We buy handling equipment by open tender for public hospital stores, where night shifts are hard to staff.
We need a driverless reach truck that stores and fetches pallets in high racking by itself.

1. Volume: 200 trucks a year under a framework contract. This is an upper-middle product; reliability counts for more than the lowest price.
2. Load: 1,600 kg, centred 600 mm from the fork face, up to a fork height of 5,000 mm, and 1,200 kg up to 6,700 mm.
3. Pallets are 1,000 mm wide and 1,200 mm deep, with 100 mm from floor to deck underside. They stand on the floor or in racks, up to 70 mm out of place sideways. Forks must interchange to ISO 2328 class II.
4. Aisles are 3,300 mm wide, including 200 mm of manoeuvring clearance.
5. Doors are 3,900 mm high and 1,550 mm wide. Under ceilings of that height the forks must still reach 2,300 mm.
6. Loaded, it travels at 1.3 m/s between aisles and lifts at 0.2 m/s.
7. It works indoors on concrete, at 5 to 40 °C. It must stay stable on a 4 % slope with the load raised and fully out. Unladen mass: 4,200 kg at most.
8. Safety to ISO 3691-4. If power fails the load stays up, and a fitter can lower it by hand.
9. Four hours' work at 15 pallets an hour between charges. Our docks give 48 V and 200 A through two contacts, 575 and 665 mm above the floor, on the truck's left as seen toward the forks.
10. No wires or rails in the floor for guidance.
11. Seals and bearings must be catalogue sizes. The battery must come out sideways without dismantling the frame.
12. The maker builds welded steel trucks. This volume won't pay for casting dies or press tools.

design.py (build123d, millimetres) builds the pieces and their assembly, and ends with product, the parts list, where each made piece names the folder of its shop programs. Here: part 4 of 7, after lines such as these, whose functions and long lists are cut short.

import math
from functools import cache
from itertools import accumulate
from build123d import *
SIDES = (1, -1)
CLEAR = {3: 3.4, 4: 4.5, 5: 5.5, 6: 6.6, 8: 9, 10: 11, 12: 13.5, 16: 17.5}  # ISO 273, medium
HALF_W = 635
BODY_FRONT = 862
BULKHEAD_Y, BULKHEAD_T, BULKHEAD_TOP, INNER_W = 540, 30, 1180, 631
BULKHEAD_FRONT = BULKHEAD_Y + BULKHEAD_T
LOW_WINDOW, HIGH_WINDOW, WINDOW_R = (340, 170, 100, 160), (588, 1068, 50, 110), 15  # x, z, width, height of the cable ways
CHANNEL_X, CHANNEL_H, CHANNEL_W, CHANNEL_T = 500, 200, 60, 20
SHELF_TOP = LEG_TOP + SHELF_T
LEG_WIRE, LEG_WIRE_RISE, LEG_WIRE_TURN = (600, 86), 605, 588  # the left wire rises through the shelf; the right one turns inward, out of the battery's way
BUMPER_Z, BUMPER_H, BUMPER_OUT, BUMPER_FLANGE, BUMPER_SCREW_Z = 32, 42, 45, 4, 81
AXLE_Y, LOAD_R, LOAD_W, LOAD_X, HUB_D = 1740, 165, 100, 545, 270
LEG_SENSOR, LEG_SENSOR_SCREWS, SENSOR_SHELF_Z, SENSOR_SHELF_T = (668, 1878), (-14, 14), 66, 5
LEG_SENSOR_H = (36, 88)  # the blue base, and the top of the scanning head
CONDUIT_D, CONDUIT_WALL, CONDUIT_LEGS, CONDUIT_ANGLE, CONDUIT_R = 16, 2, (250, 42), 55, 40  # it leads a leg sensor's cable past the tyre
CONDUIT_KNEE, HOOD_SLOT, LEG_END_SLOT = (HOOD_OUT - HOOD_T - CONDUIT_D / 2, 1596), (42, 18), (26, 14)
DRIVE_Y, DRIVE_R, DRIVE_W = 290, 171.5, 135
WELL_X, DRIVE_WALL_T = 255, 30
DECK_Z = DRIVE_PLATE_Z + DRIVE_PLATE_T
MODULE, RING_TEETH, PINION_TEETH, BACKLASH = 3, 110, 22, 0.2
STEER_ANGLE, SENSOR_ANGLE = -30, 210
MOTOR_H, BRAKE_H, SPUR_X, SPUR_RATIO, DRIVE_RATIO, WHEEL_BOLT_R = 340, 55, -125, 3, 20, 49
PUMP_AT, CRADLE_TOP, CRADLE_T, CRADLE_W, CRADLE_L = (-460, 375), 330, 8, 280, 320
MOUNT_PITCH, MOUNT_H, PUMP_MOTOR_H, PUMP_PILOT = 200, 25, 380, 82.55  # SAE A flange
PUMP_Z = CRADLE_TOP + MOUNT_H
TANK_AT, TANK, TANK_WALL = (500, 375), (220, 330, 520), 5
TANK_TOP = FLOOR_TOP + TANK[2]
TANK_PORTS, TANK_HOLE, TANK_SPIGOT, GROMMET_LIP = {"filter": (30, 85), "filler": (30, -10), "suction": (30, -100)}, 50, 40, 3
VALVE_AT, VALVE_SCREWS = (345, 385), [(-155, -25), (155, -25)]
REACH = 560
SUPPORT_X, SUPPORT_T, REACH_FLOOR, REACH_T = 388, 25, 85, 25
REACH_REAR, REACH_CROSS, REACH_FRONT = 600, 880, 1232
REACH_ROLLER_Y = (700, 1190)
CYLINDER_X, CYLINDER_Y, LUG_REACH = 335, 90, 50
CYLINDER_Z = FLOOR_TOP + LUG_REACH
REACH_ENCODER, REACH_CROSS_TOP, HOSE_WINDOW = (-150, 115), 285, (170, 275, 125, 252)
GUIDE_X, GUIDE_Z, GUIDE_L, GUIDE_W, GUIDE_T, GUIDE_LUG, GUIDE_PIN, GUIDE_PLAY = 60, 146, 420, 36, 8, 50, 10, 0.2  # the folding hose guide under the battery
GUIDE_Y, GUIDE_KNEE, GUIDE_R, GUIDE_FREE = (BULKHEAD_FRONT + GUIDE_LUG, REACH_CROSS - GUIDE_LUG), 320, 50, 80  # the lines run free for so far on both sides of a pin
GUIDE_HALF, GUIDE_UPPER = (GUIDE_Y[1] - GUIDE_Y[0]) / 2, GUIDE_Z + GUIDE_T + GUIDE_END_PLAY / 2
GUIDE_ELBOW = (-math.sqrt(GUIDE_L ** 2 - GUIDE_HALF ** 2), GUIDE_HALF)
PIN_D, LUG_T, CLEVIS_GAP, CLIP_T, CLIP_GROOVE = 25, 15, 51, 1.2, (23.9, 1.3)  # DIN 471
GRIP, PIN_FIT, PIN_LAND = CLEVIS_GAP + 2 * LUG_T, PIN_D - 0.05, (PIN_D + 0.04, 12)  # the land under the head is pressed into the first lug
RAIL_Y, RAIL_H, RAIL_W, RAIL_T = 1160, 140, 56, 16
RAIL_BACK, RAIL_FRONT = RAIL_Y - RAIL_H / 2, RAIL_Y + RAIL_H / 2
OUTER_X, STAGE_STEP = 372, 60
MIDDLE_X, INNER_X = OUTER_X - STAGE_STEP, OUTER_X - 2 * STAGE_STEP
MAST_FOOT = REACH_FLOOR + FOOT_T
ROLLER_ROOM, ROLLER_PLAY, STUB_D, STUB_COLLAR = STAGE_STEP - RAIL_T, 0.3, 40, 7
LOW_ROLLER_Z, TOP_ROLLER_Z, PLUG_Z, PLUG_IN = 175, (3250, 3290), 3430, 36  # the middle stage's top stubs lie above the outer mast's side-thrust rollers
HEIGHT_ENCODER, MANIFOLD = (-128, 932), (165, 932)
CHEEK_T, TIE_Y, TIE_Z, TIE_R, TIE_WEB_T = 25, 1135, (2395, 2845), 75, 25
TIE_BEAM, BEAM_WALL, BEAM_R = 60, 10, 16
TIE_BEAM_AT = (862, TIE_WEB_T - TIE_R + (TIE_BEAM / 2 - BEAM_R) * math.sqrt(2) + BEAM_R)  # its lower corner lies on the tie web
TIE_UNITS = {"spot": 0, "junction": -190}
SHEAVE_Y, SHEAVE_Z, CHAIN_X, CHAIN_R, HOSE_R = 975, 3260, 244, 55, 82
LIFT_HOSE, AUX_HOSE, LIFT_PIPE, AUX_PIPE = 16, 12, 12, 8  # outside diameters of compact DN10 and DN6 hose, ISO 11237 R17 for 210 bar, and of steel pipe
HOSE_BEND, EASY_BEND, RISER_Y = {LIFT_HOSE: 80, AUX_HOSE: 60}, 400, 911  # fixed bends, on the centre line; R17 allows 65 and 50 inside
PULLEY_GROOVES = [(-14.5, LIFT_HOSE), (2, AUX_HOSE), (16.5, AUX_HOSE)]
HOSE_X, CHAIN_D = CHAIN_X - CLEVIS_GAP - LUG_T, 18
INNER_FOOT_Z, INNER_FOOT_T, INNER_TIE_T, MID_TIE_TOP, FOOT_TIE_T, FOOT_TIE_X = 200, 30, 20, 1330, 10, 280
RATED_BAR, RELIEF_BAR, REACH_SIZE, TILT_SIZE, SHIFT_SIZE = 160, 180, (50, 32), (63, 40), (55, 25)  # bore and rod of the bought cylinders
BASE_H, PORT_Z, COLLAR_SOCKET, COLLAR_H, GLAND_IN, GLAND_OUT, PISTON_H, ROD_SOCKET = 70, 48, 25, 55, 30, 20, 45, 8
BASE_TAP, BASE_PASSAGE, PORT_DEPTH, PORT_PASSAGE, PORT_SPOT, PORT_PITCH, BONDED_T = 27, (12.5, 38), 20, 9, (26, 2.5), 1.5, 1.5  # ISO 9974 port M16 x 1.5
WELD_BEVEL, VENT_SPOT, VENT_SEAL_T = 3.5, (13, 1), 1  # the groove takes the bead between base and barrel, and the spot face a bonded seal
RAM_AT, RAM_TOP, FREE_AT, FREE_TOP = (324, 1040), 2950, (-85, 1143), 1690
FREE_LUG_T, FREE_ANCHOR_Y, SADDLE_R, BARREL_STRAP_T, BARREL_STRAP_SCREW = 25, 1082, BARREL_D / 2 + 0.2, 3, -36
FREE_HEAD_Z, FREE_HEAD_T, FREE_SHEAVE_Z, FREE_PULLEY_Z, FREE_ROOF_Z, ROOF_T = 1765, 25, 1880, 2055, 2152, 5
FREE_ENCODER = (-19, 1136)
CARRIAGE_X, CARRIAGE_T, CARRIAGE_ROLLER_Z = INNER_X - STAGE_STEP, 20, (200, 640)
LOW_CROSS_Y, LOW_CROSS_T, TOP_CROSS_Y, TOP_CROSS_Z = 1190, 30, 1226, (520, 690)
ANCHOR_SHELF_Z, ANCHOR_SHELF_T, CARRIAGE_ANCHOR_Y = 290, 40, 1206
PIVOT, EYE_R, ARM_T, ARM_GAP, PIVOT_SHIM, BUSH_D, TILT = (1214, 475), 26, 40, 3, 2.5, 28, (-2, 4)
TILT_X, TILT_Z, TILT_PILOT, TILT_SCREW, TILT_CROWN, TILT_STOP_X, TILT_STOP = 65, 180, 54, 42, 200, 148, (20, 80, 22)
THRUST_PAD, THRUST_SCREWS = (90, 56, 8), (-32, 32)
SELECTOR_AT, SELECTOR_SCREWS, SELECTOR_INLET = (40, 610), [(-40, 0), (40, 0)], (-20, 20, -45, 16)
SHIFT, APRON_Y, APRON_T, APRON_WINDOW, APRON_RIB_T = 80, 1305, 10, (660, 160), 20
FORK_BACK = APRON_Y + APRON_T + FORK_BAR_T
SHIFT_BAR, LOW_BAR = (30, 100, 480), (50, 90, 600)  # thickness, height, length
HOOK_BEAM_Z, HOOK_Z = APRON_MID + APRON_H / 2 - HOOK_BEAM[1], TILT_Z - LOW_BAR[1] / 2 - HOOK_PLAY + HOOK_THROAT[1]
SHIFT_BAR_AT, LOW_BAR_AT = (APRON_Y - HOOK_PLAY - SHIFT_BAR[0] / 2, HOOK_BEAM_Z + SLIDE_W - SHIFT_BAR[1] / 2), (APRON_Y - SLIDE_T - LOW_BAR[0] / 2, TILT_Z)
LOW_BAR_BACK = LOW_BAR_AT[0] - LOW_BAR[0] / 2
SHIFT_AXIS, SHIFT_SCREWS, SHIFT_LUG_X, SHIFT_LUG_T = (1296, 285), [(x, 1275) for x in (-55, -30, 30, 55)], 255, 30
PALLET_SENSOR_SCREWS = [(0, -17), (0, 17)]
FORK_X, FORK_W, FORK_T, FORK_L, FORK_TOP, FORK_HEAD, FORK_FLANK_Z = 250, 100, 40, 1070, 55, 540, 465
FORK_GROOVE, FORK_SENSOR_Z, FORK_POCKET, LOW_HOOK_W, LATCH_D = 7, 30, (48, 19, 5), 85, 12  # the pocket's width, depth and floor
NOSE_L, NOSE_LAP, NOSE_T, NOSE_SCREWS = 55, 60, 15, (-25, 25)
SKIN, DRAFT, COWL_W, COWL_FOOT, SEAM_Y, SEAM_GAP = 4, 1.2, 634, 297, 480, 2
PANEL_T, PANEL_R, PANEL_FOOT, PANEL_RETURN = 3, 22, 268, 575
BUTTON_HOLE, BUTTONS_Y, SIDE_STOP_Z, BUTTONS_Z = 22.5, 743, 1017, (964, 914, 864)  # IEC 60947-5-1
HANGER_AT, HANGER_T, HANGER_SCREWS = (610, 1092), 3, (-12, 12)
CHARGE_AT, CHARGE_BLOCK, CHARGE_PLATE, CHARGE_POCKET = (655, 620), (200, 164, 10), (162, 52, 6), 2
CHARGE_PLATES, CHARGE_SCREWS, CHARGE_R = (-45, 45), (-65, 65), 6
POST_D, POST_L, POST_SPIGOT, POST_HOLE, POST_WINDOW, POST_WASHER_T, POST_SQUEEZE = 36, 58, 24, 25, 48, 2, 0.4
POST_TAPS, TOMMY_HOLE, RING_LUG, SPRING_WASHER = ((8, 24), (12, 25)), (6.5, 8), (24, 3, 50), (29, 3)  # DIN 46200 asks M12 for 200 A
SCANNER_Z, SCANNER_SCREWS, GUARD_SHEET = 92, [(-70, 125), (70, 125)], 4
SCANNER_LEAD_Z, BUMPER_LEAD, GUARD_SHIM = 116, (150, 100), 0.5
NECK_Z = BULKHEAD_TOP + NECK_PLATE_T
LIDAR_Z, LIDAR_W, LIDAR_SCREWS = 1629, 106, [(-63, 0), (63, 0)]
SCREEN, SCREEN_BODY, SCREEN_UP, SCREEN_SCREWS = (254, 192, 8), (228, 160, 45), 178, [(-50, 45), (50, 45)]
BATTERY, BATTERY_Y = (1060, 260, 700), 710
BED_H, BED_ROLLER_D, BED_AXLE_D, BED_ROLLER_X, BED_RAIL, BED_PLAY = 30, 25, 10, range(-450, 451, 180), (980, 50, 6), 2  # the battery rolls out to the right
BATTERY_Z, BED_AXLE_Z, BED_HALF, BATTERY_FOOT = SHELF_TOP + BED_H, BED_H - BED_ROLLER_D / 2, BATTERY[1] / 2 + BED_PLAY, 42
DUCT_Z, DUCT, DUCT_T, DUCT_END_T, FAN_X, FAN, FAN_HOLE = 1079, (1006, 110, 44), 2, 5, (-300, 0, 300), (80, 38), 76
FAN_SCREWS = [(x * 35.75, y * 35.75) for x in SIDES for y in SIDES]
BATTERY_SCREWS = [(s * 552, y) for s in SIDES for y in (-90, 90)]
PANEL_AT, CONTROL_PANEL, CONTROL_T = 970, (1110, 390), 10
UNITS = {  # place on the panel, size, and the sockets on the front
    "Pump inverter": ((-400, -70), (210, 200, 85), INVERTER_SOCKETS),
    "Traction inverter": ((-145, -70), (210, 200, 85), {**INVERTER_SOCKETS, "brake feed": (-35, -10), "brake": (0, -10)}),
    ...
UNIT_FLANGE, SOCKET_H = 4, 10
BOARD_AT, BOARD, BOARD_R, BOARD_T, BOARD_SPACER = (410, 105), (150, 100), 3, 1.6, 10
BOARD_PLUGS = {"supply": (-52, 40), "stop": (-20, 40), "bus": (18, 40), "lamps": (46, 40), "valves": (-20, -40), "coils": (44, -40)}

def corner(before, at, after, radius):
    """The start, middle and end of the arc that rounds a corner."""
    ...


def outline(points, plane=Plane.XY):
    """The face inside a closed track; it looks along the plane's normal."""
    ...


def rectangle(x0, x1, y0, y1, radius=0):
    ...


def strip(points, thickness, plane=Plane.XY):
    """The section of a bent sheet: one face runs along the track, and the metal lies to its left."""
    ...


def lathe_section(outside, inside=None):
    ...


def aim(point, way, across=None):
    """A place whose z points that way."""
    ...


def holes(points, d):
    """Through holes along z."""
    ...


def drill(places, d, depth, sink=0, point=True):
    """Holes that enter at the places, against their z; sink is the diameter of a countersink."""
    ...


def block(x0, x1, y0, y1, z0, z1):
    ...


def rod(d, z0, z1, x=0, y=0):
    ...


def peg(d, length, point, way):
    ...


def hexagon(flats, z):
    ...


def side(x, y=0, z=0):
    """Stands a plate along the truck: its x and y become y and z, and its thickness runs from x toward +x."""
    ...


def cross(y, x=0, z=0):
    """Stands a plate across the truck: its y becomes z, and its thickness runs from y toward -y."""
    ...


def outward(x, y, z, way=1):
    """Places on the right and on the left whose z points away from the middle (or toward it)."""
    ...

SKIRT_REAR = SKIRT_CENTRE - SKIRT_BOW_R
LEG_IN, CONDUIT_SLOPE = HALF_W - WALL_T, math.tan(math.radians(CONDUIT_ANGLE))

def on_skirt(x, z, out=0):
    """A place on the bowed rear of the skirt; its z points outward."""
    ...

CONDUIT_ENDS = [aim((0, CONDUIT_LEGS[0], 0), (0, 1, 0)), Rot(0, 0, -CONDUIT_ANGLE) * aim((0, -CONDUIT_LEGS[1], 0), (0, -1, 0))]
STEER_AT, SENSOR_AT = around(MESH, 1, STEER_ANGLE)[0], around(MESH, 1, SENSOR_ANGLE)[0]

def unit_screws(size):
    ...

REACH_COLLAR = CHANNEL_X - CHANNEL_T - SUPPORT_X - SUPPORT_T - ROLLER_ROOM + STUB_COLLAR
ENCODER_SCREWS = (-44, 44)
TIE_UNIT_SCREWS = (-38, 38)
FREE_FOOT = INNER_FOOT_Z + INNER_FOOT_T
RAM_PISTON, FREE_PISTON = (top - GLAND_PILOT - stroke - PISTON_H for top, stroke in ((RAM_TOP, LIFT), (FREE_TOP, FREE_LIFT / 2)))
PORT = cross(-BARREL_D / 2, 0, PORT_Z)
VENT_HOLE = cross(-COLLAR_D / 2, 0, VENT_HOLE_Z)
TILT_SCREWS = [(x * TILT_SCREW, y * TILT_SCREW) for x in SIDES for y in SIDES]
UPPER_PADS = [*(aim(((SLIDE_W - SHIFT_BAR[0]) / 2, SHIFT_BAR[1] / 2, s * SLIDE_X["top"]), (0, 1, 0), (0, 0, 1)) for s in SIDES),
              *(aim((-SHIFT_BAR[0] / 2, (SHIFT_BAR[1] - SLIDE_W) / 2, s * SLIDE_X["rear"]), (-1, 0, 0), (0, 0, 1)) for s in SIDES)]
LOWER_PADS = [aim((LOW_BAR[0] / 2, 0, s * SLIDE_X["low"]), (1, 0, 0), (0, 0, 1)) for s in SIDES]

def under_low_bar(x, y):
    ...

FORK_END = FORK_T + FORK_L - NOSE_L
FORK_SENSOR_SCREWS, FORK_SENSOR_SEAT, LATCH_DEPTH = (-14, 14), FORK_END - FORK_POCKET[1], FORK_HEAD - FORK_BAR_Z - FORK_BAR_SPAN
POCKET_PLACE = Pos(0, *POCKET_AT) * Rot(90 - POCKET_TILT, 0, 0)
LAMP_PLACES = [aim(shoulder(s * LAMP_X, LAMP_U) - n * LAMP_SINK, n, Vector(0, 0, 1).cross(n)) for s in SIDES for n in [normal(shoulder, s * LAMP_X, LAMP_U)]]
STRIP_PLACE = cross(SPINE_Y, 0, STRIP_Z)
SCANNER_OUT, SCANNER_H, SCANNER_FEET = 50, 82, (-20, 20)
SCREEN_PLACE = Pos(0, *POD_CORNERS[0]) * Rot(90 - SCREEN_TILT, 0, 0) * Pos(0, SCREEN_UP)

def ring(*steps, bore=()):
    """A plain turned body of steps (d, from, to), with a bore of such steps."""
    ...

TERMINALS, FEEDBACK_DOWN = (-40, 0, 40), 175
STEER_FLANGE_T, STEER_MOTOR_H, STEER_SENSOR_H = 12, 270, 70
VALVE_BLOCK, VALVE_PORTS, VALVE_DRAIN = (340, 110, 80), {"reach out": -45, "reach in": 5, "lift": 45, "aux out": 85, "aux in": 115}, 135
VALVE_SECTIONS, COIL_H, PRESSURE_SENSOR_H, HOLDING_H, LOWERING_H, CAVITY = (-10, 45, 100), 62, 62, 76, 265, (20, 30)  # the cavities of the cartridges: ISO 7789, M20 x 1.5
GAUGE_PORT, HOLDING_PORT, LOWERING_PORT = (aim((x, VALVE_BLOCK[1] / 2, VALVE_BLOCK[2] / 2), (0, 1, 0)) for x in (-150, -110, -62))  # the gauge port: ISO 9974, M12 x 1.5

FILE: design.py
def make_pressure_sensor():
    with BuildPart() as part:
        add(ring((12, -11, 0), (21, 0, 50), (12, 50, PRESSURE_SENSOR_H)))
        extrude(hexagon(22, 0), 10)
    return part.part


def eye(radius, z):
    """A cylinder's eye across x, with the pin at z."""
    half = CLEVIS_GAP / 2 - 0.5
    return peg(2 * radius, 2 * half, (-half, 0, z), (1, 0, 0))


def pin_hole(z):
    return peg(PIN_D, 80, (-40, 0, z), (1, 0, 0))


REACH_PINS, REACH_PORTS = REACH_CROSS - LUG_REACH - CYLINDER_Y, (130, 170)


def make_reach_barrel():
    with BuildPart() as part:
        add([ring((40, 0, 35), (62, 35, 680)), eye(22, 0), block(-20, 20, 20, 52, 110, 190), peg(10, 460, (0, 34, 190), (0, 0, 1))])
        add([peg(18, 10, (0, 52, z), (0, 1, 0)) for z in REACH_PORTS])
        add([ring((50, 50, 80 + REACH), (32.1, 80 + REACH, 690)), pin_hole(0)], mode=Mode.SUBTRACT)
    return part.part


def make_reach_rod():
    with BuildPart() as part:
        add([ring((49.9, 50, 80), (32, 80, REACH_PINS - 10)), eye(22, REACH_PINS)])
        add(pin_hole(REACH_PINS), mode=Mode.SUBTRACT)
    return part.part


THRUST_Y = LOW_BAR_BACK - THRUST_PAD[2]
TILT_STROKE = [(PIVOT[1] - TILT_Z) * math.tan(a) + (THRUST_Y - PIVOT[0] - TILT_CROWN) * (1 / math.cos(a) - 1) for a in map(math.radians, TILT)]
TILT_FLANGE_T, TILT_PORTS = 14, (-72, -30)


def make_tilt_barrel():
    with BuildPart() as part:
        extrude(outline(rectangle(-55, 55, -55, 55, 10)), -TILT_FLANGE_T)
        add([ring((76, -92, 0), (TILT_PILOT + 0.5, 0, LOW_CROSS_T - 2))] + [peg(18, 16, (0, 32, z), (0, 1, 0)) for z in TILT_PORTS] + [peg(12, 16, (-32, 0, TILT_PORTS[0]), (-1, 0, 0))])
        add(ring((63, -68 + TILT_STROKE[0] - 0.2, -43 + TILT_STROKE[1] + 0.3), (TILT_SIZE[1] + 0.1, -43 + TILT_STROKE[1] + 0.3, LOW_CROSS_T)), mode=Mode.SUBTRACT)
        holes(TILT_SCREWS, CLEAR[12])
    return part.part


def make_tilt_rod():
    """The weight of the forks keeps the thrust pad on its crowned end."""
    (bore, rod_d), reach = TILT_SIZE, THRUST_Y - LOW_CROSS_Y
    rim = (rod_d / 2, reach - TILT_CROWN + math.sqrt(TILT_CROWN ** 2 - rod_d ** 2 / 4))
    with BuildPart() as part:
        with BuildSketch(Plane.XZ):
            with BuildLine():
                Polyline((0, reach), (0, -68), (bore / 2 - 0.05, -68), (bore / 2 - 0.05, -43), (rod_d / 2, -43), rim)
                RadiusArc((0, reach), rim, TILT_CROWN)
            make_face()
        revolve()
    return part.part


SHIFT_STUD, SHIFT_FOOT, SHIFT_TAP = SHIFT_LUG_T + 22, TILT_Z + LOW_BAR[1] / 2 - SHIFT_AXIS[1], 24
SHIFT_PORTS = [aim((-30, 30, z), (-1, 1, 0)) for z in (84, 112, 20)]  # two for oil, and the socket of the stroke sensor
SHIFT_TAPS = [aim((y - SHIFT_AXIS[0], SHIFT_FOOT, x), (0, -1, 0)) for x, y in SHIFT_SCREWS]


def make_shift_barrel():
    """Along z, with its foot toward -y; a pipe leads from the first port to the far end."""
    bore, rod_d = SHIFT_SIZE
    with BuildPart() as part:
        add([rod(bore + 8, -115, 125), block(-36, 0, SHIFT_FOOT, -15, -68, 68), rod(10, -105, 84, -24, 24), *(p * rod(16, -14, 0) for p in SHIFT_PORTS)])
        add(ring((bore, -SHIFT - 12, SHIFT + 12), (rod_d + 0.1, SHIFT + 12, 130)), mode=Mode.SUBTRACT)
        drill(SHIFT_TAPS, 12, SHIFT_TAP)
    return part.part


def make_shift_rod():
    bore, rod_d = SHIFT_SIZE
    return ring((bore - 0.1, -12, 12), (rod_d, 12, SHIFT_LUG_X - 8), (30, SHIFT_LUG_X - 8, SHIFT_LUG_X), (16, SHIFT_LUG_X, SHIFT_LUG_X + SHIFT_STUD))


SELECTOR_T = 60


def make_selector_valve():
    with BuildPart() as part:
        add([block(-55, 55, -45, 45, 0, SELECTOR_T), peg(36, 50, (20, 45, 30), (0, 1, 0)), block(-50, -10, 45, 75, 10, 50)])
        add([peg(18, 10, (x, -45, 45), (0, -1, 0)) for x in (-42, -14, 14, 42)] + [block(*SELECTOR_INLET, -CARRIAGE_T - 22, 0)])
        holes(SELECTOR_SCREWS, CLEAR[10])
    return part.part


ENCODER_H, MANIFOLD_H, FOOT_FLANGE = 80, 95, 4


def footed_box(height, *extras):
    with BuildPart() as part:
        add([block(-51, 51, -20, 20, 0, FOOT_FLANGE), block(-35, 35, -20, 20, 0, height), *extras])
        holes([(x, 0) for x in ENCODER_SCREWS], CLEAR[5])
    return part.part


@cache
def make_wire_encoder():
    return footed_box(ENCODER_H - 8, rod(10, 0, ENCODER_H), rod(12, 0, ENCODER_H, -22))


def make_lift_manifold():
    return footed_box(MANIFOLD_H - 10, *(rod(18, 0, MANIFOLD_H, x) for x in (-22, 0, 22)))


# ---- Bought electrics

BATTERY_FOOT_T, BATTERY_SOCKET_H, BATTERY_SOCKETS = 10, 25, {"power": 400, "monitor": 250, "key": -400}
POWER_PLUG_L, PLUG_PINS, PLUG_LEADS = 110, [(-25, 0), (25, 0)], (16, 42)


def make_battery():
    w, d, h = BATTERY
    with BuildPart() as part:
        extrude(outline(rectangle(-w / 2, w / 2, -d / 2, d / 2, 10)), h)
        add([block(-w / 2 - BATTERY_FOOT, w / 2 + BATTERY_FOOT, -d / 2 + 15, d / 2 - 15, 0, BATTERY_FOOT_T), block(-w / 2 - 4, w / 2 + 4, -d / 2 - 4, d / 2 + 4, h - 30, h)])
        add([block(x - half, x + half, -25, 25, h, h + BATTERY_SOCKET_H) for x, half in zip(BATTERY_SOCKETS.values(), (POWER_PLUG_L / 2, 22, 22))])
        drill([Pos(BATTERY_SOCKETS["power"] + x, y, h + BATTERY_SOCKET_H) for x, y in PLUG_PINS], 20, BATTERY_SOCKET_H - 2, point=False)
        with BuildSketch(Plane.XZ):  # an eye to pull it out by, and two for the hoist
            with Locations((w / 2, 180), (w / 2, h - 90), (-w / 2, h - 90)):
                RectangleRounded(2 * BATTERY_FOOT, 60, 20)
                with Locations(*[(s * 19, 0) for s in SIDES]):
                    Circle(12, mode=Mode.SUBTRACT)
        extrude(amount=6, both=True)
        holes(BATTERY_SCREWS, CLEAR[12])
    return part.part


def make_battery_plug():
    with BuildPart() as part:
        extrude(outline(rectangle(-POWER_PLUG_L / 2, POWER_PLUG_L / 2, -25, 25, 6)), 58)
        extrude(strip([(50, 58), (50, 98, 14), (-50, 98, 14), (-50, 58)], 9, Plane.XZ), 9, both=True)
        add([rod(20, 4 - BATTERY_SOCKET_H, 0, *p) for p in PLUG_PINS])
    return part.part


def make_fan():  # the impeller is drawn in one with the frame
    size, depth = FAN
    with BuildPart() as part:
        with BuildSketch():
            RectangleRounded(size, size, 4)
            Circle(FAN_HOLE / 2, mode=Mode.SUBTRACT)
            Circle(18)
            with PolarLocations(27, 7):
                Rectangle(23, 2)
        extrude(amount=depth)
        holes(FAN_SCREWS, CLEAR[4])
    return part.part

def control_unit(name):
    _, (w, h, t), sockets = UNITS[name]
    with BuildPart() as part:
        add(block(-w / 2 - 15, w / 2 + 15, -h / 2, h / 2, 0, UNIT_FLANGE))
        extrude(outline(rectangle(-w / 2, w / 2, -h / 2, h / 2, 6)), t)
        extrude([outline([(x - 10, y - 9), (x + 10, y - 9), (x + 10, y + 5), (x + 6, y + 9), (x - 10, y + 9)], Plane.XY.offset(t)) for x, y in sockets.values()], SOCKET_H)  # keyed sockets
        holes(unit_screws((w, h)), CLEAR[5])
    return part.part


def make_board_spacer():
    with BuildPart() as part:
        extrude(hexagon(5.5, 0), BOARD_SPACER)
        add(rod(3, -6, 0))
        drill([Pos(0, 0, BOARD_SPACER)], 3, 7)
    return part.part


COLLAR_T = 1.5


def make_stop_button():
    with BuildPart() as part:
        revolve(outline([(0, -15), (11, -15), (11, 0), (15, 0), (15, 9), (10, 9), (10, 14), (18, 14), (18, 24, 7), (0, 27)], Plane.XZ))
    return part.part


def make_key_switch():
    with BuildPart() as part:
        add([ring((22, -13.5, 0), (30, 0, 8), (20, 8, 12)), block(-1.5, 1.5, -9, 9, 12, 20)])
    return part.part


def make_contact_block():
    with BuildPart() as part:
        add([rod(32, -12, 0), block(-15, 15, -21, 21, -45, -12)])
        add(rod(22, -14, 0), mode=Mode.SUBTRACT)
    return part.part


def lamp(size, screws):
    with BuildPart() as part:
        with BuildSketch():
            RectangleRounded(*size[:2], 8)
        extrude(amount=size[2])
        fillet(part.edges().group_by(Axis.Z)[-1], 2.5)
        add(rod(11, -12, 0))
        drill([Pos(*p) * Rot(180, 0, 0) for p in screws], 4, 5.5, point=False)
    return part.part


def make_scanner():
    with BuildPart() as part:
        extrude(outline(rectangle(-30, 30, -30, 30, 10)), 30)
        revolve(lathe_section([(24, 30), (29, 62), (29, 70)]))
        drill([Pos(x, 0) * Rot(180, 0, 0) for x in SCANNER_FEET], 4, 9)
    return part.part


def make_leg_sensor():
    with BuildPart() as part:
        extrude(outline(rectangle(-14, 14, -22, 22, 4)), LEG_SENSOR_H[0])
        add(peg(18, 4, (0, 22, 22), (0, 1, 0)))
        drill([Pos(0, y) * Rot(180, 0, 0) for y in LEG_SENSOR_SCREWS], 4, 9)
    return part.part


def make_leg_sensor_head():
    low, high = LEG_SENSOR_H
    with BuildPart() as part:
        extrude(outline(rectangle(-14, 14, -22, 22, 10), Plane.XY.offset(low)), high - low)
        fillet(part.edges().group_by(Axis.Z)[-1], 4)
    return part.part


def make_fork_sensor():
    with BuildPart() as part:
        add([block(-22, 22, -9, 9, 0, 12), rod(12, 12, 15)])
        holes([(x, 0) for x in FORK_SENSOR_SCREWS], CLEAR[4])
    return part.part


def make_pallet_sensor():
    """It hangs under the tilt frame, and looks along +y at the deck of the pallet."""
    with BuildPart() as part:
        add([block(-13, 13, -23, 23, 0, FOOT_FLANGE), block(-13, 13, -10, 10, 0, 68), peg(14, 1, (0, 10, 57), (0, 1, 0))])
        holes(PALLET_SENSOR_SCREWS, CLEAR[5])
    return part.part


def make_lidar():
    half = LIDAR_W / 2
    with BuildPart() as part:
        add(block(-half - 20, half + 20, -half + 5, half - 5, 0, 5))
        extrude(outline(rectangle(-half, half, -half, half, 14)), 48)
        add([rod(96, 48, 60), rod(18, -10, 0)])
        holes(LIDAR_SCREWS, CLEAR[5])
    return part.part


def make_screen():
    w, h, t = SCREEN
    with BuildPart() as part:
        with BuildSketch():
            RectangleRounded(w, h, 7)
        extrude(amount=t)
        add([block(-SCREEN_BODY[0] / 2, SCREEN_BODY[0] / 2, -SCREEN_BODY[1] / 2, SCREEN_BODY[1] / 2, -SCREEN_BODY[2], 0), rod(16, -SCREEN_BODY[2] - 8, 0, 95, 50)])
        add(block(-w / 2 + 12, w / 2 - 12, -h / 2 + 26, h / 2 - 10, t - 1, t), mode=Mode.SUBTRACT)
        add([rod(10, t, t + 1, x, 13 - h / 2) for x in range(-100, 101, 25)])
        drill([Pos(*p, -SCREEN_BODY[2]) * Rot(180, 0, 0) for p in SCREEN_SCREWS], 5, 10)
    return part.part


def tie_unit(*bodies):
    """A box whose foot lies on the sloping face of a tie."""
    with BuildPart() as part:
        add([block(-48, 48, -13, 13, 0, 4), block(-20, 20, -13, 13, 0, 26), *(b.rotate(Axis.X, -45) for b in bodies)])
        holes([(x, 0) for x in TIE_UNIT_SCREWS], CLEAR[5])
    return part.part


def make_spot_lamp():
    return tie_unit(block(-16, 16, -26, -6, 10, 40), Solid.extrude(outline(rectangle(-34, 34, 36, 88, 10), Plane.XZ.offset(-10)), (0, -48, 0)))


def make_mast_junction():
    return tie_unit(block(-28, 28, -28, 8, 20, 44))


# ---- Assembly

COPIES = {}  # piece: [(body, place, shape)]


def on(body, name, shape, *places):
    """Copies of a piece on a body, or each on its own body from a list."""
    COPIES.setdefault(name, []).extend((body if isinstance(body, str) else body[k], place, shape) for k, place in enumerate(places))
    return [place * shape for place in places]


def each(place, points, z=0):
    return [place * Pos(p[0], p[1], z) for p in points]


def numbered(name, count):
    return [f"{name} {k + 1}" for k in range(count)]


def rails(x, z):
    return [Pos(s * x, RAIL_Y, z) * Rot(0, 0, s * 90) for s in SIDES]


def across_ties(y, z):
    return aim((0, y, z), (1, 0, 0), (0, 1, 1))


FLIP = Rot(180, 0, 0)
STEERED = Pos(0, DRIVE_Y, 0)
DECK = STEERED * Pos(0, 0, DECK_Z)
PUMP = Pos(*PUMP_AT, PUMP_Z)
TANK_LID = Pos(*TANK_AT, TANK_TOP + GROMMET_LIP)
VALVES = side(WELL_X + DRIVE_WALL_T, *VALVE_AT)
CONTROLS = cross(BULKHEAD_Y - CONTROL_T, 0, PANEL_AT)
BOARD_PLACE = CONTROLS * Pos(*BOARD_AT, BOARD_SPACER)
GEARMOTORS = [DECK * Pos(*at) * Rot(0, 0, angle) for at, angle in ((STEER_AT, STEER_ANGLE), (SENSOR_AT, SENSOR_ANGLE))]
PINIONS = [place * Rot(0, 0, 180 + 180 / PINION_TEETH + math.remainder(angle, 360 / RING_TEETH) * RING_TEETH / PINION_TEETH)
           for place, angle in zip(GEARMOTORS, (STEER_ANGLE, SENSOR_ANGLE))]
PINION_BODIES, WHEELS = ["steering pinion", "sensor pinion"], ["right wheel", "left wheel"]
REACH_CYLINDER = aim((CYLINDER_X, CYLINDER_Y, CYLINDER_Z), (0, 1, 0), (-1, 0, 0))
TILT_CYLINDER = aim((TILT_X, LOW_CROSS_Y, TILT_Z), (0, 1, 0), (-1, 0, 0))
SHIFT_CYLINDER = side(0, *SHIFT_AXIS)
SELECTOR = cross(TOP_CROSS_Y, *SELECTOR_AT)
REACH_STUBS = [p for y in REACH_ROLLER_Y for p in outward(SUPPORT_X + SUPPORT_T, y, LOAD_R)]
REACH_ROLLERS = [p * Pos(0, 0, REACH_COLLAR - STUB_COLLAR) * Rot(0, 0, 90) for p in REACH_STUBS]
MAST_ROLLERS = [*outward(MIDDLE_X, RAIL_Y, LOW_ROLLER_Z), *outward(INNER_X, RAIL_Y, LOW_ROLLER_Z), *(p for z in CARRIAGE_ROLLER_Z for p in outward(CARRIAGE_X, RAIL_Y, z))]
MAST_ROLLER_ON = 2 * ["middle mast"] + 2 * ["inner mast"] + 4 * ["fork carriage"]
TOP_ROLLERS = [p for x, z in zip((OUTER_X, MIDDLE_X), TOP_ROLLER_Z) for p in outward(x - RAIL_T, RAIL_Y, z, -1)]
TOP_ROLLER_ON = 2 * ["outer mast"] + 2 * ["middle mast"]
SHEAVES = [*outward(CHAIN_X, SHEAVE_Y, SHEAVE_Z), side(*FREE_AT, FREE_SHEAVE_Z)]
PULLEYS = [*outward(HOSE_X, SHEAVE_Y, SHEAVE_Z), side(*FREE_AT, FREE_PULLEY_Z)]
SHEAVE_ON = ["middle mast", "middle mast", "free-lift ram"]
CYLINDERS = [*(Pos(s * RAM_AT[0], RAM_AT[1]) for s in SIDES), Pos(*FREE_AT)]
BARREL_ON, ROD_ON = ["outer mast", "outer mast", "inner mast"], SHEAVE_ON
BASES, MOUTHS, PISTONS = ([p * Pos(0, 0, z) for p, z in zip(CYLINDERS, (ram, ram, free))] for ram, free in ((MAST_FOOT, FREE_FOOT), (RAM_TOP, FREE_TOP), (RAM_PISTON, FREE_PISTON)))
GLANDS = [p * Pos(0, 0, COLLAR_H - COLLAR_SOCKET) for p in MOUTHS]
COLLARS = [*MOUTHS[:2], MOUTHS[2] * Rot(0, 0, -90)]
VENT_SEATS = [p * VENT_HOLE * Pos(0, 0, -VENT_SPOT[1]) for p in COLLARS]
PORT_SEATS = [p * PORT * Pos(0, 0, -PORT_SPOT[1]) for p in BASES]
LOW_WEB_TOP, TIE_WEB_TOP = (z - TIE_R + TIE_WEB_T for z in TIE_Z)
ANCHORS = [  # body, place, thickness of the plate
    *(("outer mast", Pos(s * CHAIN_X, SHEAVE_Y - CHAIN_R, TIE_WEB_TOP), TIE_WEB_T) for s in SIDES),
    *(("inner mast", Pos(s * CHAIN_X, SHEAVE_Y + CHAIN_R, FREE_FOOT), INNER_FOOT_T) for s in SIDES),
    ("inner mast", Pos(FREE_AT[0], FREE_ANCHOR_Y, MID_TIE_TOP + FREE_LUG_T), FREE_LUG_T),
    ("fork carriage", Pos(FREE_AT[0], CARRIAGE_ANCHOR_Y, ANCHOR_SHELF_Z + ANCHOR_SHELF_T), ANCHOR_SHELF_T)]
PINS = [  # body, place of the head's bearing face
    ("chassis", aim((CYLINDER_X + GRIP / 2, CYLINDER_Y, CYLINDER_Z), (-1, 0, 0), (0, -1, 0))),
    ("outer mast", side(CYLINDER_X - GRIP / 2, REACH_CROSS - LUG_REACH, CYLINDER_Z)),
    *(("free-lift ram", side(FREE_AT[0] - GRIP / 2, FREE_AT[1], z)) for z in (FREE_SHEAVE_Z, FREE_PULLEY_Z)),
    *(("fork carriage", p) for p in outward(CARRIAGE_X, *PIVOT, -1))]
SHEAVE_PINS = outward(HOSE_X - GRIP / 2, SHEAVE_Y, SHEAVE_Z)
ENCODERS = [aim((REACH_ENCODER[0], BULKHEAD_FRONT, REACH_ENCODER[1]), (0, 1, 0), (1, 0, 0)), Pos(*HEIGHT_ENCODER, MAST_FOOT), Pos(*FREE_ENCODER, FREE_FOOT) * Rot(0, 0, 90)]
ENCODER_ON = ["chassis", "outer mast", "inner mast"]
UPPER_BAR, LOWER_BAR, HOOK_BEAM_PLACE = side(0, *SHIFT_BAR_AT), side(0, *LOW_BAR_AT), side(0, APRON_Y, HOOK_BEAM_Z)
SLIDE_PADS = [*(UPPER_BAR * p for p in UPPER_PADS), *(LOWER_BAR * p for p in LOWER_PADS)]
PALLET_SENSOR = LOWER_BAR * under_low_bar(0, 0) * Rot(0, 0, 180)
GUIDE_BODIES = ["rear guide arm", "front guide arm"]
GUIDE_PINS = [Pos(x, y, GUIDE_UPPER + GUIDE_T) for x, y in ((GUIDE_X, GUIDE_Y[0]), (GUIDE_X + GUIDE_ELBOW[0], GUIDE_Y[0] + GUIDE_HALF), (GUIDE_X, GUIDE_Y[1]))]
GUIDE_PIN_ON = ["chassis", GUIDE_BODIES[1], GUIDE_BODIES[1]]
BED_ROLLERS = [cross(BATTERY_Y, x, SHELF_TOP + BED_AXLE_Z) for x in BED_ROLLER_X]
BATTERY_TOP = BATTERY_Z + BATTERY[2] + BATTERY_SOCKET_H
DUCT_Y = BODY_FRONT - PANEL_T - DUCT[2]
FANS = [cross(DUCT_Y, x, DUCT_Z) for x in FAN_X]
FORKS = [Pos(s * FORK_X, FORK_BACK) for s in SIDES]
FORK_SENSORS = [p * aim((0, FORK_SENSOR_SEAT, FORK_SENSOR_Z), (0, 1, 0), (1, 0, 0)) for p in FORKS]
NOSES = [p * Pos(0, FORK_END, FORK_TOP - NOSE_T) for p in FORKS]
LEG_SHELVES = [Pos(s * LEG_SENSOR[0], LEG_SENSOR[1], SENSOR_SHELF_Z) for s in SIDES]
SCANNER_GUARD = Pos(0, SKIRT_REAR, SCANNER_Z)
CONDUITS = [Pos(s * CONDUIT_KNEE[0], CONDUIT_KNEE[1], LEG_WIRE[1]) * Rot(0, 90 - 90 * s, 0) for s in SIDES]
CABLE_BUSHES = [*(p * CONDUIT_ENDS[1] for p in CONDUITS), cross(SKIRT_REAR - GUARD_SHEET, 0, SCANNER_LEAD_Z), on_skirt(*BUMPER_LEAD),
                aim((CHANNEL_X - CHANNEL_T, LEG_WIRE_TURN, LOAD_R), (-1, 0, 0)), Pos(-LEG_WIRE[0], LEG_WIRE_RISE, SHELF_TOP), *(p * CONDUIT_ENDS[0] for p in CONDUITS)]
CHARGER = aim((-HALF_W, *CHARGE_AT), (-1, 0, 0), (0, -1, 0))
POSTS = [CHARGER * Pos(0, y, CHARGE_BLOCK[2] - CHARGE_POCKET) * FLIP for y in CHARGE_PLATES]
RING_LUGS = [p * Pos(0, 0, POST_L) * Rot(0, 0, angle) for p, angle in zip(POSTS, (130, 180))]
HANGER = aim((-HALF_W, *HANGER_AT), (-1, 0, 0), (0, -1, 0))
SIDE_STOP, *SIDE_BUTTONS = (aim((-HALF_W, BUTTONS_Y, z), (-1, 0, 0), (0, -1, 0)) for z in (SIDE_STOP_Z, *BUTTONS_Z))
RIGHT_STOP = side(HALF_W, BUTTONS_Y, SIDE_STOP_Z)
STOPS = [POCKET_PLACE, SIDE_STOP, RIGHT_STOP]
TIE_UNIT = {name: Pos(x, TIE_BEAM_AT[0], TIE_Z[0] + TIE_BEAM_AT[1]) * Rot(45, 0, 0) * Pos(0, 0, TIE_BEAM / 2) for name, x in TIE_UNITS.items()}
LIDAR = Pos(0, SEAM_Y, LIDAR_Z)
NECK = Pos(0, SEAM_Y, NECK_Z)



RED, BLACK, ORANGE, GREY, STEEL = "#b02018 rubber", "black rubber", "#d06818 rubber", "#70747a rubber", "blackened steel"
BEND = 3.1  # the radius of a bend, in diameters
WINDOW_X = HIGH_WINDOW[0]
MAIN_LEAD, PUMP_LEAD, DRIVE_LEAD = 21, 16, 14  # outside diameters of 120, 70 and 50 mm2
CLAMP_L, TIE_CLAMP_BACK, STAGE_CLAMP_Z, CARRIAGE_CLAMP_AT = 20, 20, 650, (TOP_CROSS_Y + CARRIAGE_T + 10, 660)
GUIDE_END_X, FRONT_STRAND = GUIDE_X + GUIDE_FREE + CLAMP_L, SHEAVE_Y + HOSE_R
GUIDED = {"lift": (178, LIFT_HOSE), "aux out": (194, AUX_HOSE), "aux in": (208, AUX_HOSE), "aerial": (219, 6), "coils": (227, 6), "bus": (237, 10)}  # height and diameter in the hose guide
RISERS = {"aerial": -201, "coils": -192, "bus": -181, "encoder": -166}
MAST_LINES, MAST_CABLE = [(HOSE_X + x, d) for x, d in PULLEY_GROOVES], [(-HOSE_X - PULLEY_GROOVES[1][0], 9)]
FREE_LINES = [(PULLEY_GROOVES[0][0], 9), *PULLEY_GROOVES[1:]]


def on_guide(k, *runs):
    """Places along the rear or the front run of the hose guide, so far to the left of its pin."""
    return [aim((GUIDE_X - run, GUIDE_Y[k], 0), (-1, 0, 0), (0, 0, 1)) for run in runs]


ARM_RUNS = (GUIDE_FREE, GUIDE_KNEE - CLAMP_L)
CLAMPS = {  # places; x and diameter of each line; the sides of the block. The lines slide in those on the guide's arms
    "Chassis clamp": (on_guide(0, GUIDE_X - GUIDE_END_X), GUIDED.values(), (166, 246, -GUIDE_LUG, 11)),
    "Rear guide clamp": (on_guide(0, *ARM_RUNS), GUIDED.values(), (GUIDE_Z + GUIDE_T, 246, -11, 11)),
    "Front guide clamp": (on_guide(1, *ARM_RUNS), GUIDED.values(), (GUIDE_UPPER + GUIDE_T, 246, -11, 11)),
    "Reach clamp": (on_guide(1, GUIDE_X - GUIDE_END_X), GUIDED.values(), (166, 246, -11, GUIDE_LUG)),
    "Right mast clamp": ([Pos(0, RISER_Y, TIE_WEB_TOP)], MAST_LINES, (HOSE_X - 26, HOSE_X + 26, -TIE_CLAMP_BACK, 11)),
    "Left mast clamp": ([Pos(0, RISER_Y, TIE_WEB_TOP)], MAST_CABLE, (-HOSE_X - 12, 8 - HOSE_X, -TIE_CLAMP_BACK, 10)),
    "Junction clamp": ([Pos(0, RISER_Y, LOW_WEB_TOP)], list(zip(RISERS.values(), (6, 6, 10, 6))), (-208, -154, -TIE_CLAMP_BACK, 10)),
    "Right stage clamp": ([Pos(0, FRONT_STRAND, STAGE_CLAMP_Z)], MAST_LINES, (HOSE_X - 26, 215, -11, RAIL_BACK - FRONT_STRAND)),
    "Left stage clamp": ([Pos(0, FRONT_STRAND, STAGE_CLAMP_Z)], MAST_CABLE, (-215, 10 - HOSE_X, -10, RAIL_BACK - FRONT_STRAND)),
    "Free lift clamp": ([Pos(FREE_AT[0], FRONT_STRAND, MID_TIE_TOP - 120)], FREE_LINES, (-26, 27, -10, RAIL_BACK - INNER_TIE_T - FRONT_STRAND)),
    "Carriage clamp": ([Pos(FREE_AT[0], *CARRIAGE_CLAMP_AT)], FREE_LINES, (-24, 27, -10, 10))}


def line_clamp(name):
    """The shape and the places of a clamp that holds a moving run; its halves and their screw are drawn as one."""
    places, lines, sides = CLAMPS[name]
    with BuildPart() as part:
        extrude(outline(rectangle(*sides)), CLAMP_L)
        for x, d in lines:
            holes([(x, 0)], d + 0.2)
    return part.part, *places


def lead(d, finish, *way, bend=None):
    """A cable through corners (x, y, z) or (x, y, z, radius); a body's name holds for the corners after it."""
    body, stops = "chassis", []
    for item in way:
        if isinstance(item, str):
            body = item
        else:
            stops.append((body, Vector(*tuple(item)[:3]), (*item, bend or BEND * d)[3]))
    through = [(*stops[0][:2], stops[1][1] - stops[0][1])]
    for (_, before, _), (body, at, radius), (_, after, _) in zip(stops, stops[1:], stops[2:]):
        if (at - before).get_angle(after - at) < 0.5:
            through.append((body, at, after - at))
            continue
        start, _, end = corner(before, at, after, radius)
        through += [(body, start, at - before)] * ((start - through[-1][1]).length > 0.5) + [(body, end, after - at)]
    through.append((*stops[-1][:2], stops[-1][1] - stops[-2][1]))
    return {"d": d, "finish": finish, "through": [[body, [round(v, 1) for v in at], [round(v, 3) for v in way.normalized()]] for body, at, way in through]}


def hose(d, *way):
    return lead(d, BLACK, *way, bend=HOSE_BEND[d])


def pipe(d, *way):
    return lead(d, "zinc steel", *way)


def spot(place, x=0, y=0, z=0):
    return tuple((place * Pos(x, y, z)).position)


def plug(unit, socket, out):
    """A socket on the control panel, and the corner that its cable reaches at y = out."""
    if unit == "Board":
        x, y, z = spot(BOARD_PLACE, *BOARD_PLUGS[socket], BOARD_T)
    else:
        at, size, sockets = UNITS[unit]
        x, y, z = spot(CONTROLS * Pos(*at), *sockets[socket], size[2] + SOCKET_H)
    return [(x, y, z), (x, out, z)]


def to_socket(unit, socket, out, *corners):
    """Through corners (x, z) at y = out into a socket."""
    return [*((x, out, z) for x, z in corners), *plug(unit, socket, out)[::-1]]


def patch(d, finish, first, second, out, *corners):
    return lead(d, finish, *plug(*first, out), *to_socket(*second, out, *corners))


def guided(name):
    """From the chassis clamp along both arms of the hose guide, with a half turn as wide as its pins lie apart, and into the clamp of the reach carriage."""
    z, (rear, front), knee = GUIDED[name][0], GUIDE_Y, GUIDE_X - GUIDE_KNEE
    start, apex = knee - GUIDE_HALF * math.tan(math.pi / 8), knee - GUIDE_HALF * math.sqrt(2)
    return [(GUIDE_X + GUIDE_FREE, rear, z), GUIDE_BODIES[0], (GUIDE_X - GUIDE_FREE, rear, z), (start, rear, z, GUIDE_HALF),
            GUIDE_BODIES[1], (apex, rear + GUIDE_HALF, z, GUIDE_HALF), (start, front, z, GUIDE_HALF), (GUIDE_X - GUIDE_FREE, front, z), "outer mast", (GUIDE_X + GUIDE_FREE, front, z)]


def over(body, x, y, z, radius):
    """Half a turn over a sheave, from its rear to its front."""
    return [body, (x, y - radius, z + radius, radius), (x, y + radius, z + radius, radius)]


def over_mast(x):
    """Up the outer mast, over a pulley of the middle one, and down to the inner one."""
    clamp = TIE_WEB_TOP + CLAMP_L
    return [(x, RISER_Y, clamp + 50, EASY_BEND), "middle mast", (x, SHEAVE_Y - HOSE_R, SHEAVE_Z - 30, EASY_BEND), *over("middle mast", x, SHEAVE_Y, SHEAVE_Z, HOSE_R), "inner mast", (x, FRONT_STRAND, STAGE_CLAMP_Z + CLAMP_L)]


def over_free_lift(k, low):
    """Line k runs up the inner mast from z = low, over the free-lift pulley, away from the chain to the carriage's clamp, and into the selector valve."""
    x, (y, z), port = FREE_AT[0] + FREE_LINES[k][0], CARRIAGE_CLAMP_AT, SELECTOR_AT[1] + SELECTOR_INLET[2] + 6 + 14 * k
    return [(x, FRONT_STRAND, low), (x, FRONT_STRAND, MID_TIE_TOP + 330, EASY_BEND), (x, FREE_AT[1] - HOSE_R, FREE_PULLEY_Z - 60), *over("free-lift ram", x, *FREE_AT[1:], FREE_PULLEY_Z, HOSE_R),
            (x, FREE_AT[1] + HOSE_R, FREE_PULLEY_Z - 3), "fork carriage", (x, y, z + CLAMP_L + 2), (x, y, port), (SELECTOR_AT[0] + SELECTOR_INLET[0], y, port)]


def valve_port(name, down):
    x, y, z = spot(VALVES, VALVE_PORTS[name], -VALVE_BLOCK[1] / 2 - 14, 55)
    return [(x, y, z), (x, y, down)]

def power_cables():
    fuses, charge, y = "Inverter fuses", "Charge contactor", CHARGE_AT[0]
    plus, minus = ([(BATTERY_SOCKETS["power"] + POWER_PLUG_L / 2, BATTERY_Y, BATTERY_TOP + z), (WINDOW_X, BATTERY_Y, BATTERY_TOP + z)] for z in PLUG_LEADS)
    (lower, slant), (upper, _) = ([spot(p, 0, RING_LUG[2] + run, RING_LUG[1] + 6) for run in (0, 30)] for p in RING_LUGS)
    cables = [
        lead(MAIN_LEAD, RED, *plus, *to_socket("Main fuse", "in", 405, plus[1][::2])),
        lead(MAIN_LEAD, BLACK, *minus, *to_socket(fuses, "battery minus", 395, minus[1][::2])),
        patch(MAIN_LEAD, RED, ("Main fuse", "out"), ("Main contactor", "in"), 375), patch(MAIN_LEAD, RED, ("Main contactor", "out"), (fuses, "in"), 380),
        patch(PUMP_LEAD, RED, (fuses, "pump"), ("Pump inverter", "plus"), 335), patch(PUMP_LEAD, BLACK, (fuses, "pump minus"), ("Pump inverter", "minus"), 185),
        patch(DRIVE_LEAD, RED, (fuses, "traction"), ("Traction inverter", "plus"), 355), patch(DRIVE_LEAD, BLACK, (fuses, "traction minus"), ("Traction inverter", "minus"), 375),
        patch(7, RED, (fuses, "steering"), ("Steering controller", "plus"), 415), patch(7, BLACK, (fuses, "steering minus"), ("Steering controller", "minus"), 435),
        patch(DRIVE_LEAD, RED, ("Main fuse", "branch"), ("Branch fuses", "in"), 430), patch(DRIVE_LEAD, RED, ("Branch fuses", "charge"), (charge, "plus"), 400),
        patch(DRIVE_LEAD, BLACK, (fuses, "charge minus"), (charge, "minus"), 325),
        lead(DRIVE_LEAD, RED, upper, (14 - WINDOW_X, y, 1032), *to_socket(charge, "plus plate", 290, (14 - WINDOW_X, 1032), (305, 990))),
        lead(DRIVE_LEAD, BLACK, lower, slant, (*slant[:2], 760), (14 - WINDOW_X, y + 25, 870), (14 - WINDOW_X, y + 25, 1052),
             *to_socket(charge, "minus plate", 270, (14 - WINDOW_X, 1052), (410, 1035))),
        patch(5, RED, ("Branch fuses", "precharge"), ("Precharge unit", "in"), 455), patch(5, RED, ("Precharge unit", "out"), (fuses, "precharge"), 375),
        patch(6, RED, ("Branch fuses", "converter"), ("Converter", "plus"), 445), patch(6, BLACK, (fuses, "converter minus"), ("Converter", "minus"), 370, (170, 780)),
        lead(10, ORANGE, *plug("Steering controller", "motor", 425), spot(GEARMOTORS[0], z=335), spot(GEARMOTORS[0], z=STEER_MOTOR_H + SOCKET_H))]
    for phase, a in zip("UVW", TERMINALS):
        drive, pump = spot(DECK, -142, a, MOTOR_H - 120), spot(PUMP, a, -142, PUMP_MOTOR_H - 120)
        cables += [lead(DRIVE_LEAD, ORANGE, *plug("Traction inverter", phase, drive[1]), (-240, *drive[1:]), drive),
                   lead(PUMP_LEAD, ORANGE, *plug("Pump inverter", phase, pump[1] - 52), (pump[0], pump[1] - 52, pump[2]), pump)]
    return cables


def control_cables():
    safety, relay = "Safety controller", "Safety relay"
    stop, key, *buttons = (spot(p, z=-PANEL_T - 45) for p in (SIDE_STOP, *SIDE_BUTTONS))
    brake, encoder, sensor = spot(DECK, 0, -96, MOTOR_H + 36), spot(DECK, 0, -40, MOTOR_H + BRAKE_H + 22), spot(GEARMOTORS[1], z=STEER_SENSOR_H + SOCKET_H)
    coil, reach, screen = spot(VALVES, VALVE_SECTIONS[1], VALVE_BLOCK[1] / 2 + COIL_H + 12, VALVE_BLOCK[2] / 2), spot(ENCODERS[0], -22, 0, ENCODER_H), spot(SCREEN_PLACE, 95, 50, -SCREEN_BODY[2] - 8)
    drive, pump, gauge = spot(DECK, -122, 0, MOTOR_H - FEEDBACK_DOWN), spot(PUMP, 0, -122, PUMP_MOTOR_H - FEEDBACK_DOWN), spot(VALVES * GAUGE_PORT, z=PRESSURE_SENSOR_H)
    monitor, wake, bumper = BATTERY_SOCKETS["monitor"], BATTERY_SOCKETS["key"], on_skirt(*BUMPER_LEAD)
    holding, right_stop = spot(VALVES * HOLDING_PORT, z=HOLDING_H), spot(RIGHT_STOP, z=-PANEL_T - 45)
    fans = [[spot(p, s * FAN[0] / 2, 27, FAN[1] / 2) for s in SIDES] for p in FANS]
    cables = [
        patch(7, GREY, ("Converter", "board"), ("Board", "supply"), 440, (470, 1045)), patch(6, GREY, ("Converter", "safety"), (safety, "supply"), 415),
        patch(6, GREY, ("Converter", "relay"), (relay, "supply"), 415), patch(6, GREY, ("Converter", "computer"), ("Computer", "supply"), 355, (535, 1130)),
        lead(5, GREY, fans[-1][0], (WINDOW_X + 8, *fans[-1][0][1:]), *to_socket("Converter", "fans", 430, (WINDOW_X + 8, fans[-1][0][2]), (535, 1070))),
        *(lead(5, GREY, a[0], b[1]) for a, b in zip(fans, fans[1:])),
        patch(6, GREY, ("Computer", "bus"), ("Pump inverter", "bus in"), 410), patch(6, GREY, ("Pump inverter", "bus out"), ("Traction inverter", "bus in"), 390),
        patch(6, GREY, ("Traction inverter", "bus out"), ("Steering controller", "bus in"), 405), patch(6, GREY, ("Steering controller", "bus out"), ("Board", "bus"), 350, (230, 915)),
        patch(6, GREY, ("Computer", "net"), ("Radio switch", "computer"), 395), patch(6, GREY, ("Radio switch", "safety"), (safety, "net"), 430),
        patch(5, GREY, (safety, "main"), ("Main contactor", "coil"), 360), patch(5, GREY, (safety, "charge"), ("Charge contactor", "coil"), 335),
        patch(5, GREY, (safety, "mirror"), ("Main contactor", "mirror"), 300), patch(5, GREY, (safety, "precharge"), ("Precharge unit", "control"), 432),
        *(patch(5, GREY, (safety, socket), (inverter, "torque off"), out) for socket, inverter, out in (
            ("pump off", "Pump inverter", 300), ("traction off", "Traction inverter", 400), ("steering off", "Steering controller", 300))),
        patch(6, GREY, (relay, "brake"), ("Traction inverter", "brake feed"), 315), lead(5, GREY, holding, (*holding[:2], 780), *to_socket(safety, "holding", 200)),
        lead(7, GREY, right_stop, (556, *right_stop[1:]), (556, 660, 1026), (WINDOW_X - 10, 600, 1026), *to_socket(safety, "right stop", 300, (WINDOW_X - 10, 1026))),
        patch(5, GREY, (safety, "relay"), (relay, "control"), 420), patch(6, GREY, (relay, "coils"), ("Board", "stop"), 430), patch(5, GREY, (safety, "horn"), ("Horn", "in"), 425),
        lead(6, GREY, (monitor, BATTERY_Y, BATTERY_TOP), (monitor, BATTERY_Y, 1106), (monitor + 60, 620, 1106), (WINDOW_X - 8, 620, 1106), *to_socket("Board", "bus", 285, (WINDOW_X - 8, 1106), (460, 1070))),
        lead(5, GREY, key, (-565, *key[1:]), (-550, BUTTONS_Y - 15, 1000), (-550, BATTERY_Y, 1075), (wake, BATTERY_Y, 1075), (wake, BATTERY_Y, BATTERY_TOP)),
        lead(6, GREY, drive, (-150, *drive[1:]), *to_socket("Traction inverter", "motor", 405, (-150, drive[2]))),
        lead(6, GREY, pump, (pump[0], 215, pump[2]), (-355, 215, pump[2] + 40), *to_socket("Pump inverter", "motor", 355)),
        lead(6, GREY, brake, *to_socket("Traction inverter", "brake", 170, brake[::2])), lead(6, GREY, encoder, *to_socket(safety, "encoder", 225, encoder[::2])),
        lead(6, GREY, sensor, (*sensor[:2], 900), *to_socket(safety, "steering", 300)), lead(5, GREY, gauge, (*gauge[:2], 765), *to_socket(safety, "pressure", 290)),
        lead(6, GREY, spot(POCKET_PLACE, z=-SKIN - 45), spot(POCKET_PLACE, z=-SKIN - 105), *to_socket(safety, "rear stop", 345)),
        lead(7, GREY, stop, (-552, *stop[1:]), (-552, BUTTONS_Y, 1110), (-WINDOW_X, 620, 1110), *to_socket(safety, "side stop", 305, (-WINDOW_X, 1110))),
        *(lead(5, GREY, *((p[0] + out, p[1] + 10, p[2] + up) for p, out, up in ((a, 0, -7), (a, 20, -7), (b, 20, 7), (b, 0, 7)))) for a, b in zip((stop, *buttons), buttons)),
        lead(6, GREY, (0, SKIRT_REAR - SCANNER_OUT + 30, SCANNER_LEAD_Z), (0, 36, SCANNER_LEAD_Z), (40, 50, 660), *to_socket(safety, "scanner", 120)),
        lead(5, BLACK, spot(bumper * Pos(0, 0, 17))[:2] + (BUMPER_Z + BUMPER_H,), spot(bumper, z=17), spot(bumper, z=-44), (112, 52, 660), *to_socket(safety, "bumper", 115)),
        lead(10, GREY, coil, (*coil[:2], 575), *to_socket("Board", "valves", 450)),
        lead(6, GREY, reach, (reach[0], 700, reach[2]), (-303, 700, reach[2]), (-303, 505, reach[2]), (-303, 505, 640), *to_socket(safety, "reach", 370, (-275, 780), (-275, 1055))),
        lead(7, GREY, spot(LIDAR, z=-10), (0, SEAM_Y, 1150), *to_socket("Radio switch", "lidar", 410, (0, 1150), (-190, 1150))),
        lead(7, GREY, screen, (95, 400, screen[2] - 10), (15, 455, 1420), (15, 455, 1152), *to_socket("Computer", "screen", 390, (15, 1152), (-400, 1152)))]
    (x, z), (knee_x, knee_y) = LEG_WIRE, CONDUIT_KNEE
    inward = [(x, LEG_WIRE_TURN, z), (x, LEG_WIRE_TURN, LOAD_R), (455, LEG_WIRE_TURN, LOAD_R), (455, LEG_WIRE_TURN, 228), (383, LEG_WIRE_TURN, 228), (383, 524, 228), (383, 524, 660),
              *to_socket(safety, "right leg", 240, (383, 780), (383, 1100))]
    upward = [(-x, LEG_WIRE_RISE, z), (-x, LEG_WIRE_RISE, 1085), *to_socket(safety, "left leg", 250, (-x, 1085), (40, 1085))]
    for s, place, way in zip(SIDES, LAMP_PLACES, (inward, upward)):
        cables += [lead(5, BLACK, (s * knee_x, LEG_SENSOR[1] - 22, z), (s * knee_x, knee_y, z, CONDUIT_R), (s * x, knee_y - (knee_x - x) / CONDUIT_SLOPE, z), *way),
                   lead(5, GREY, spot(place, z=-12), spot(place, z=-45), (s * 370, 142, 780), *to_socket("Board", "lamps", 210))]
    return [*cables, lead(5, GREY, spot(STRIP_PLACE, z=-12), spot(STRIP_PLACE, z=-45), (-40, 110, 985), *to_socket("Board", "lamps", 210))]
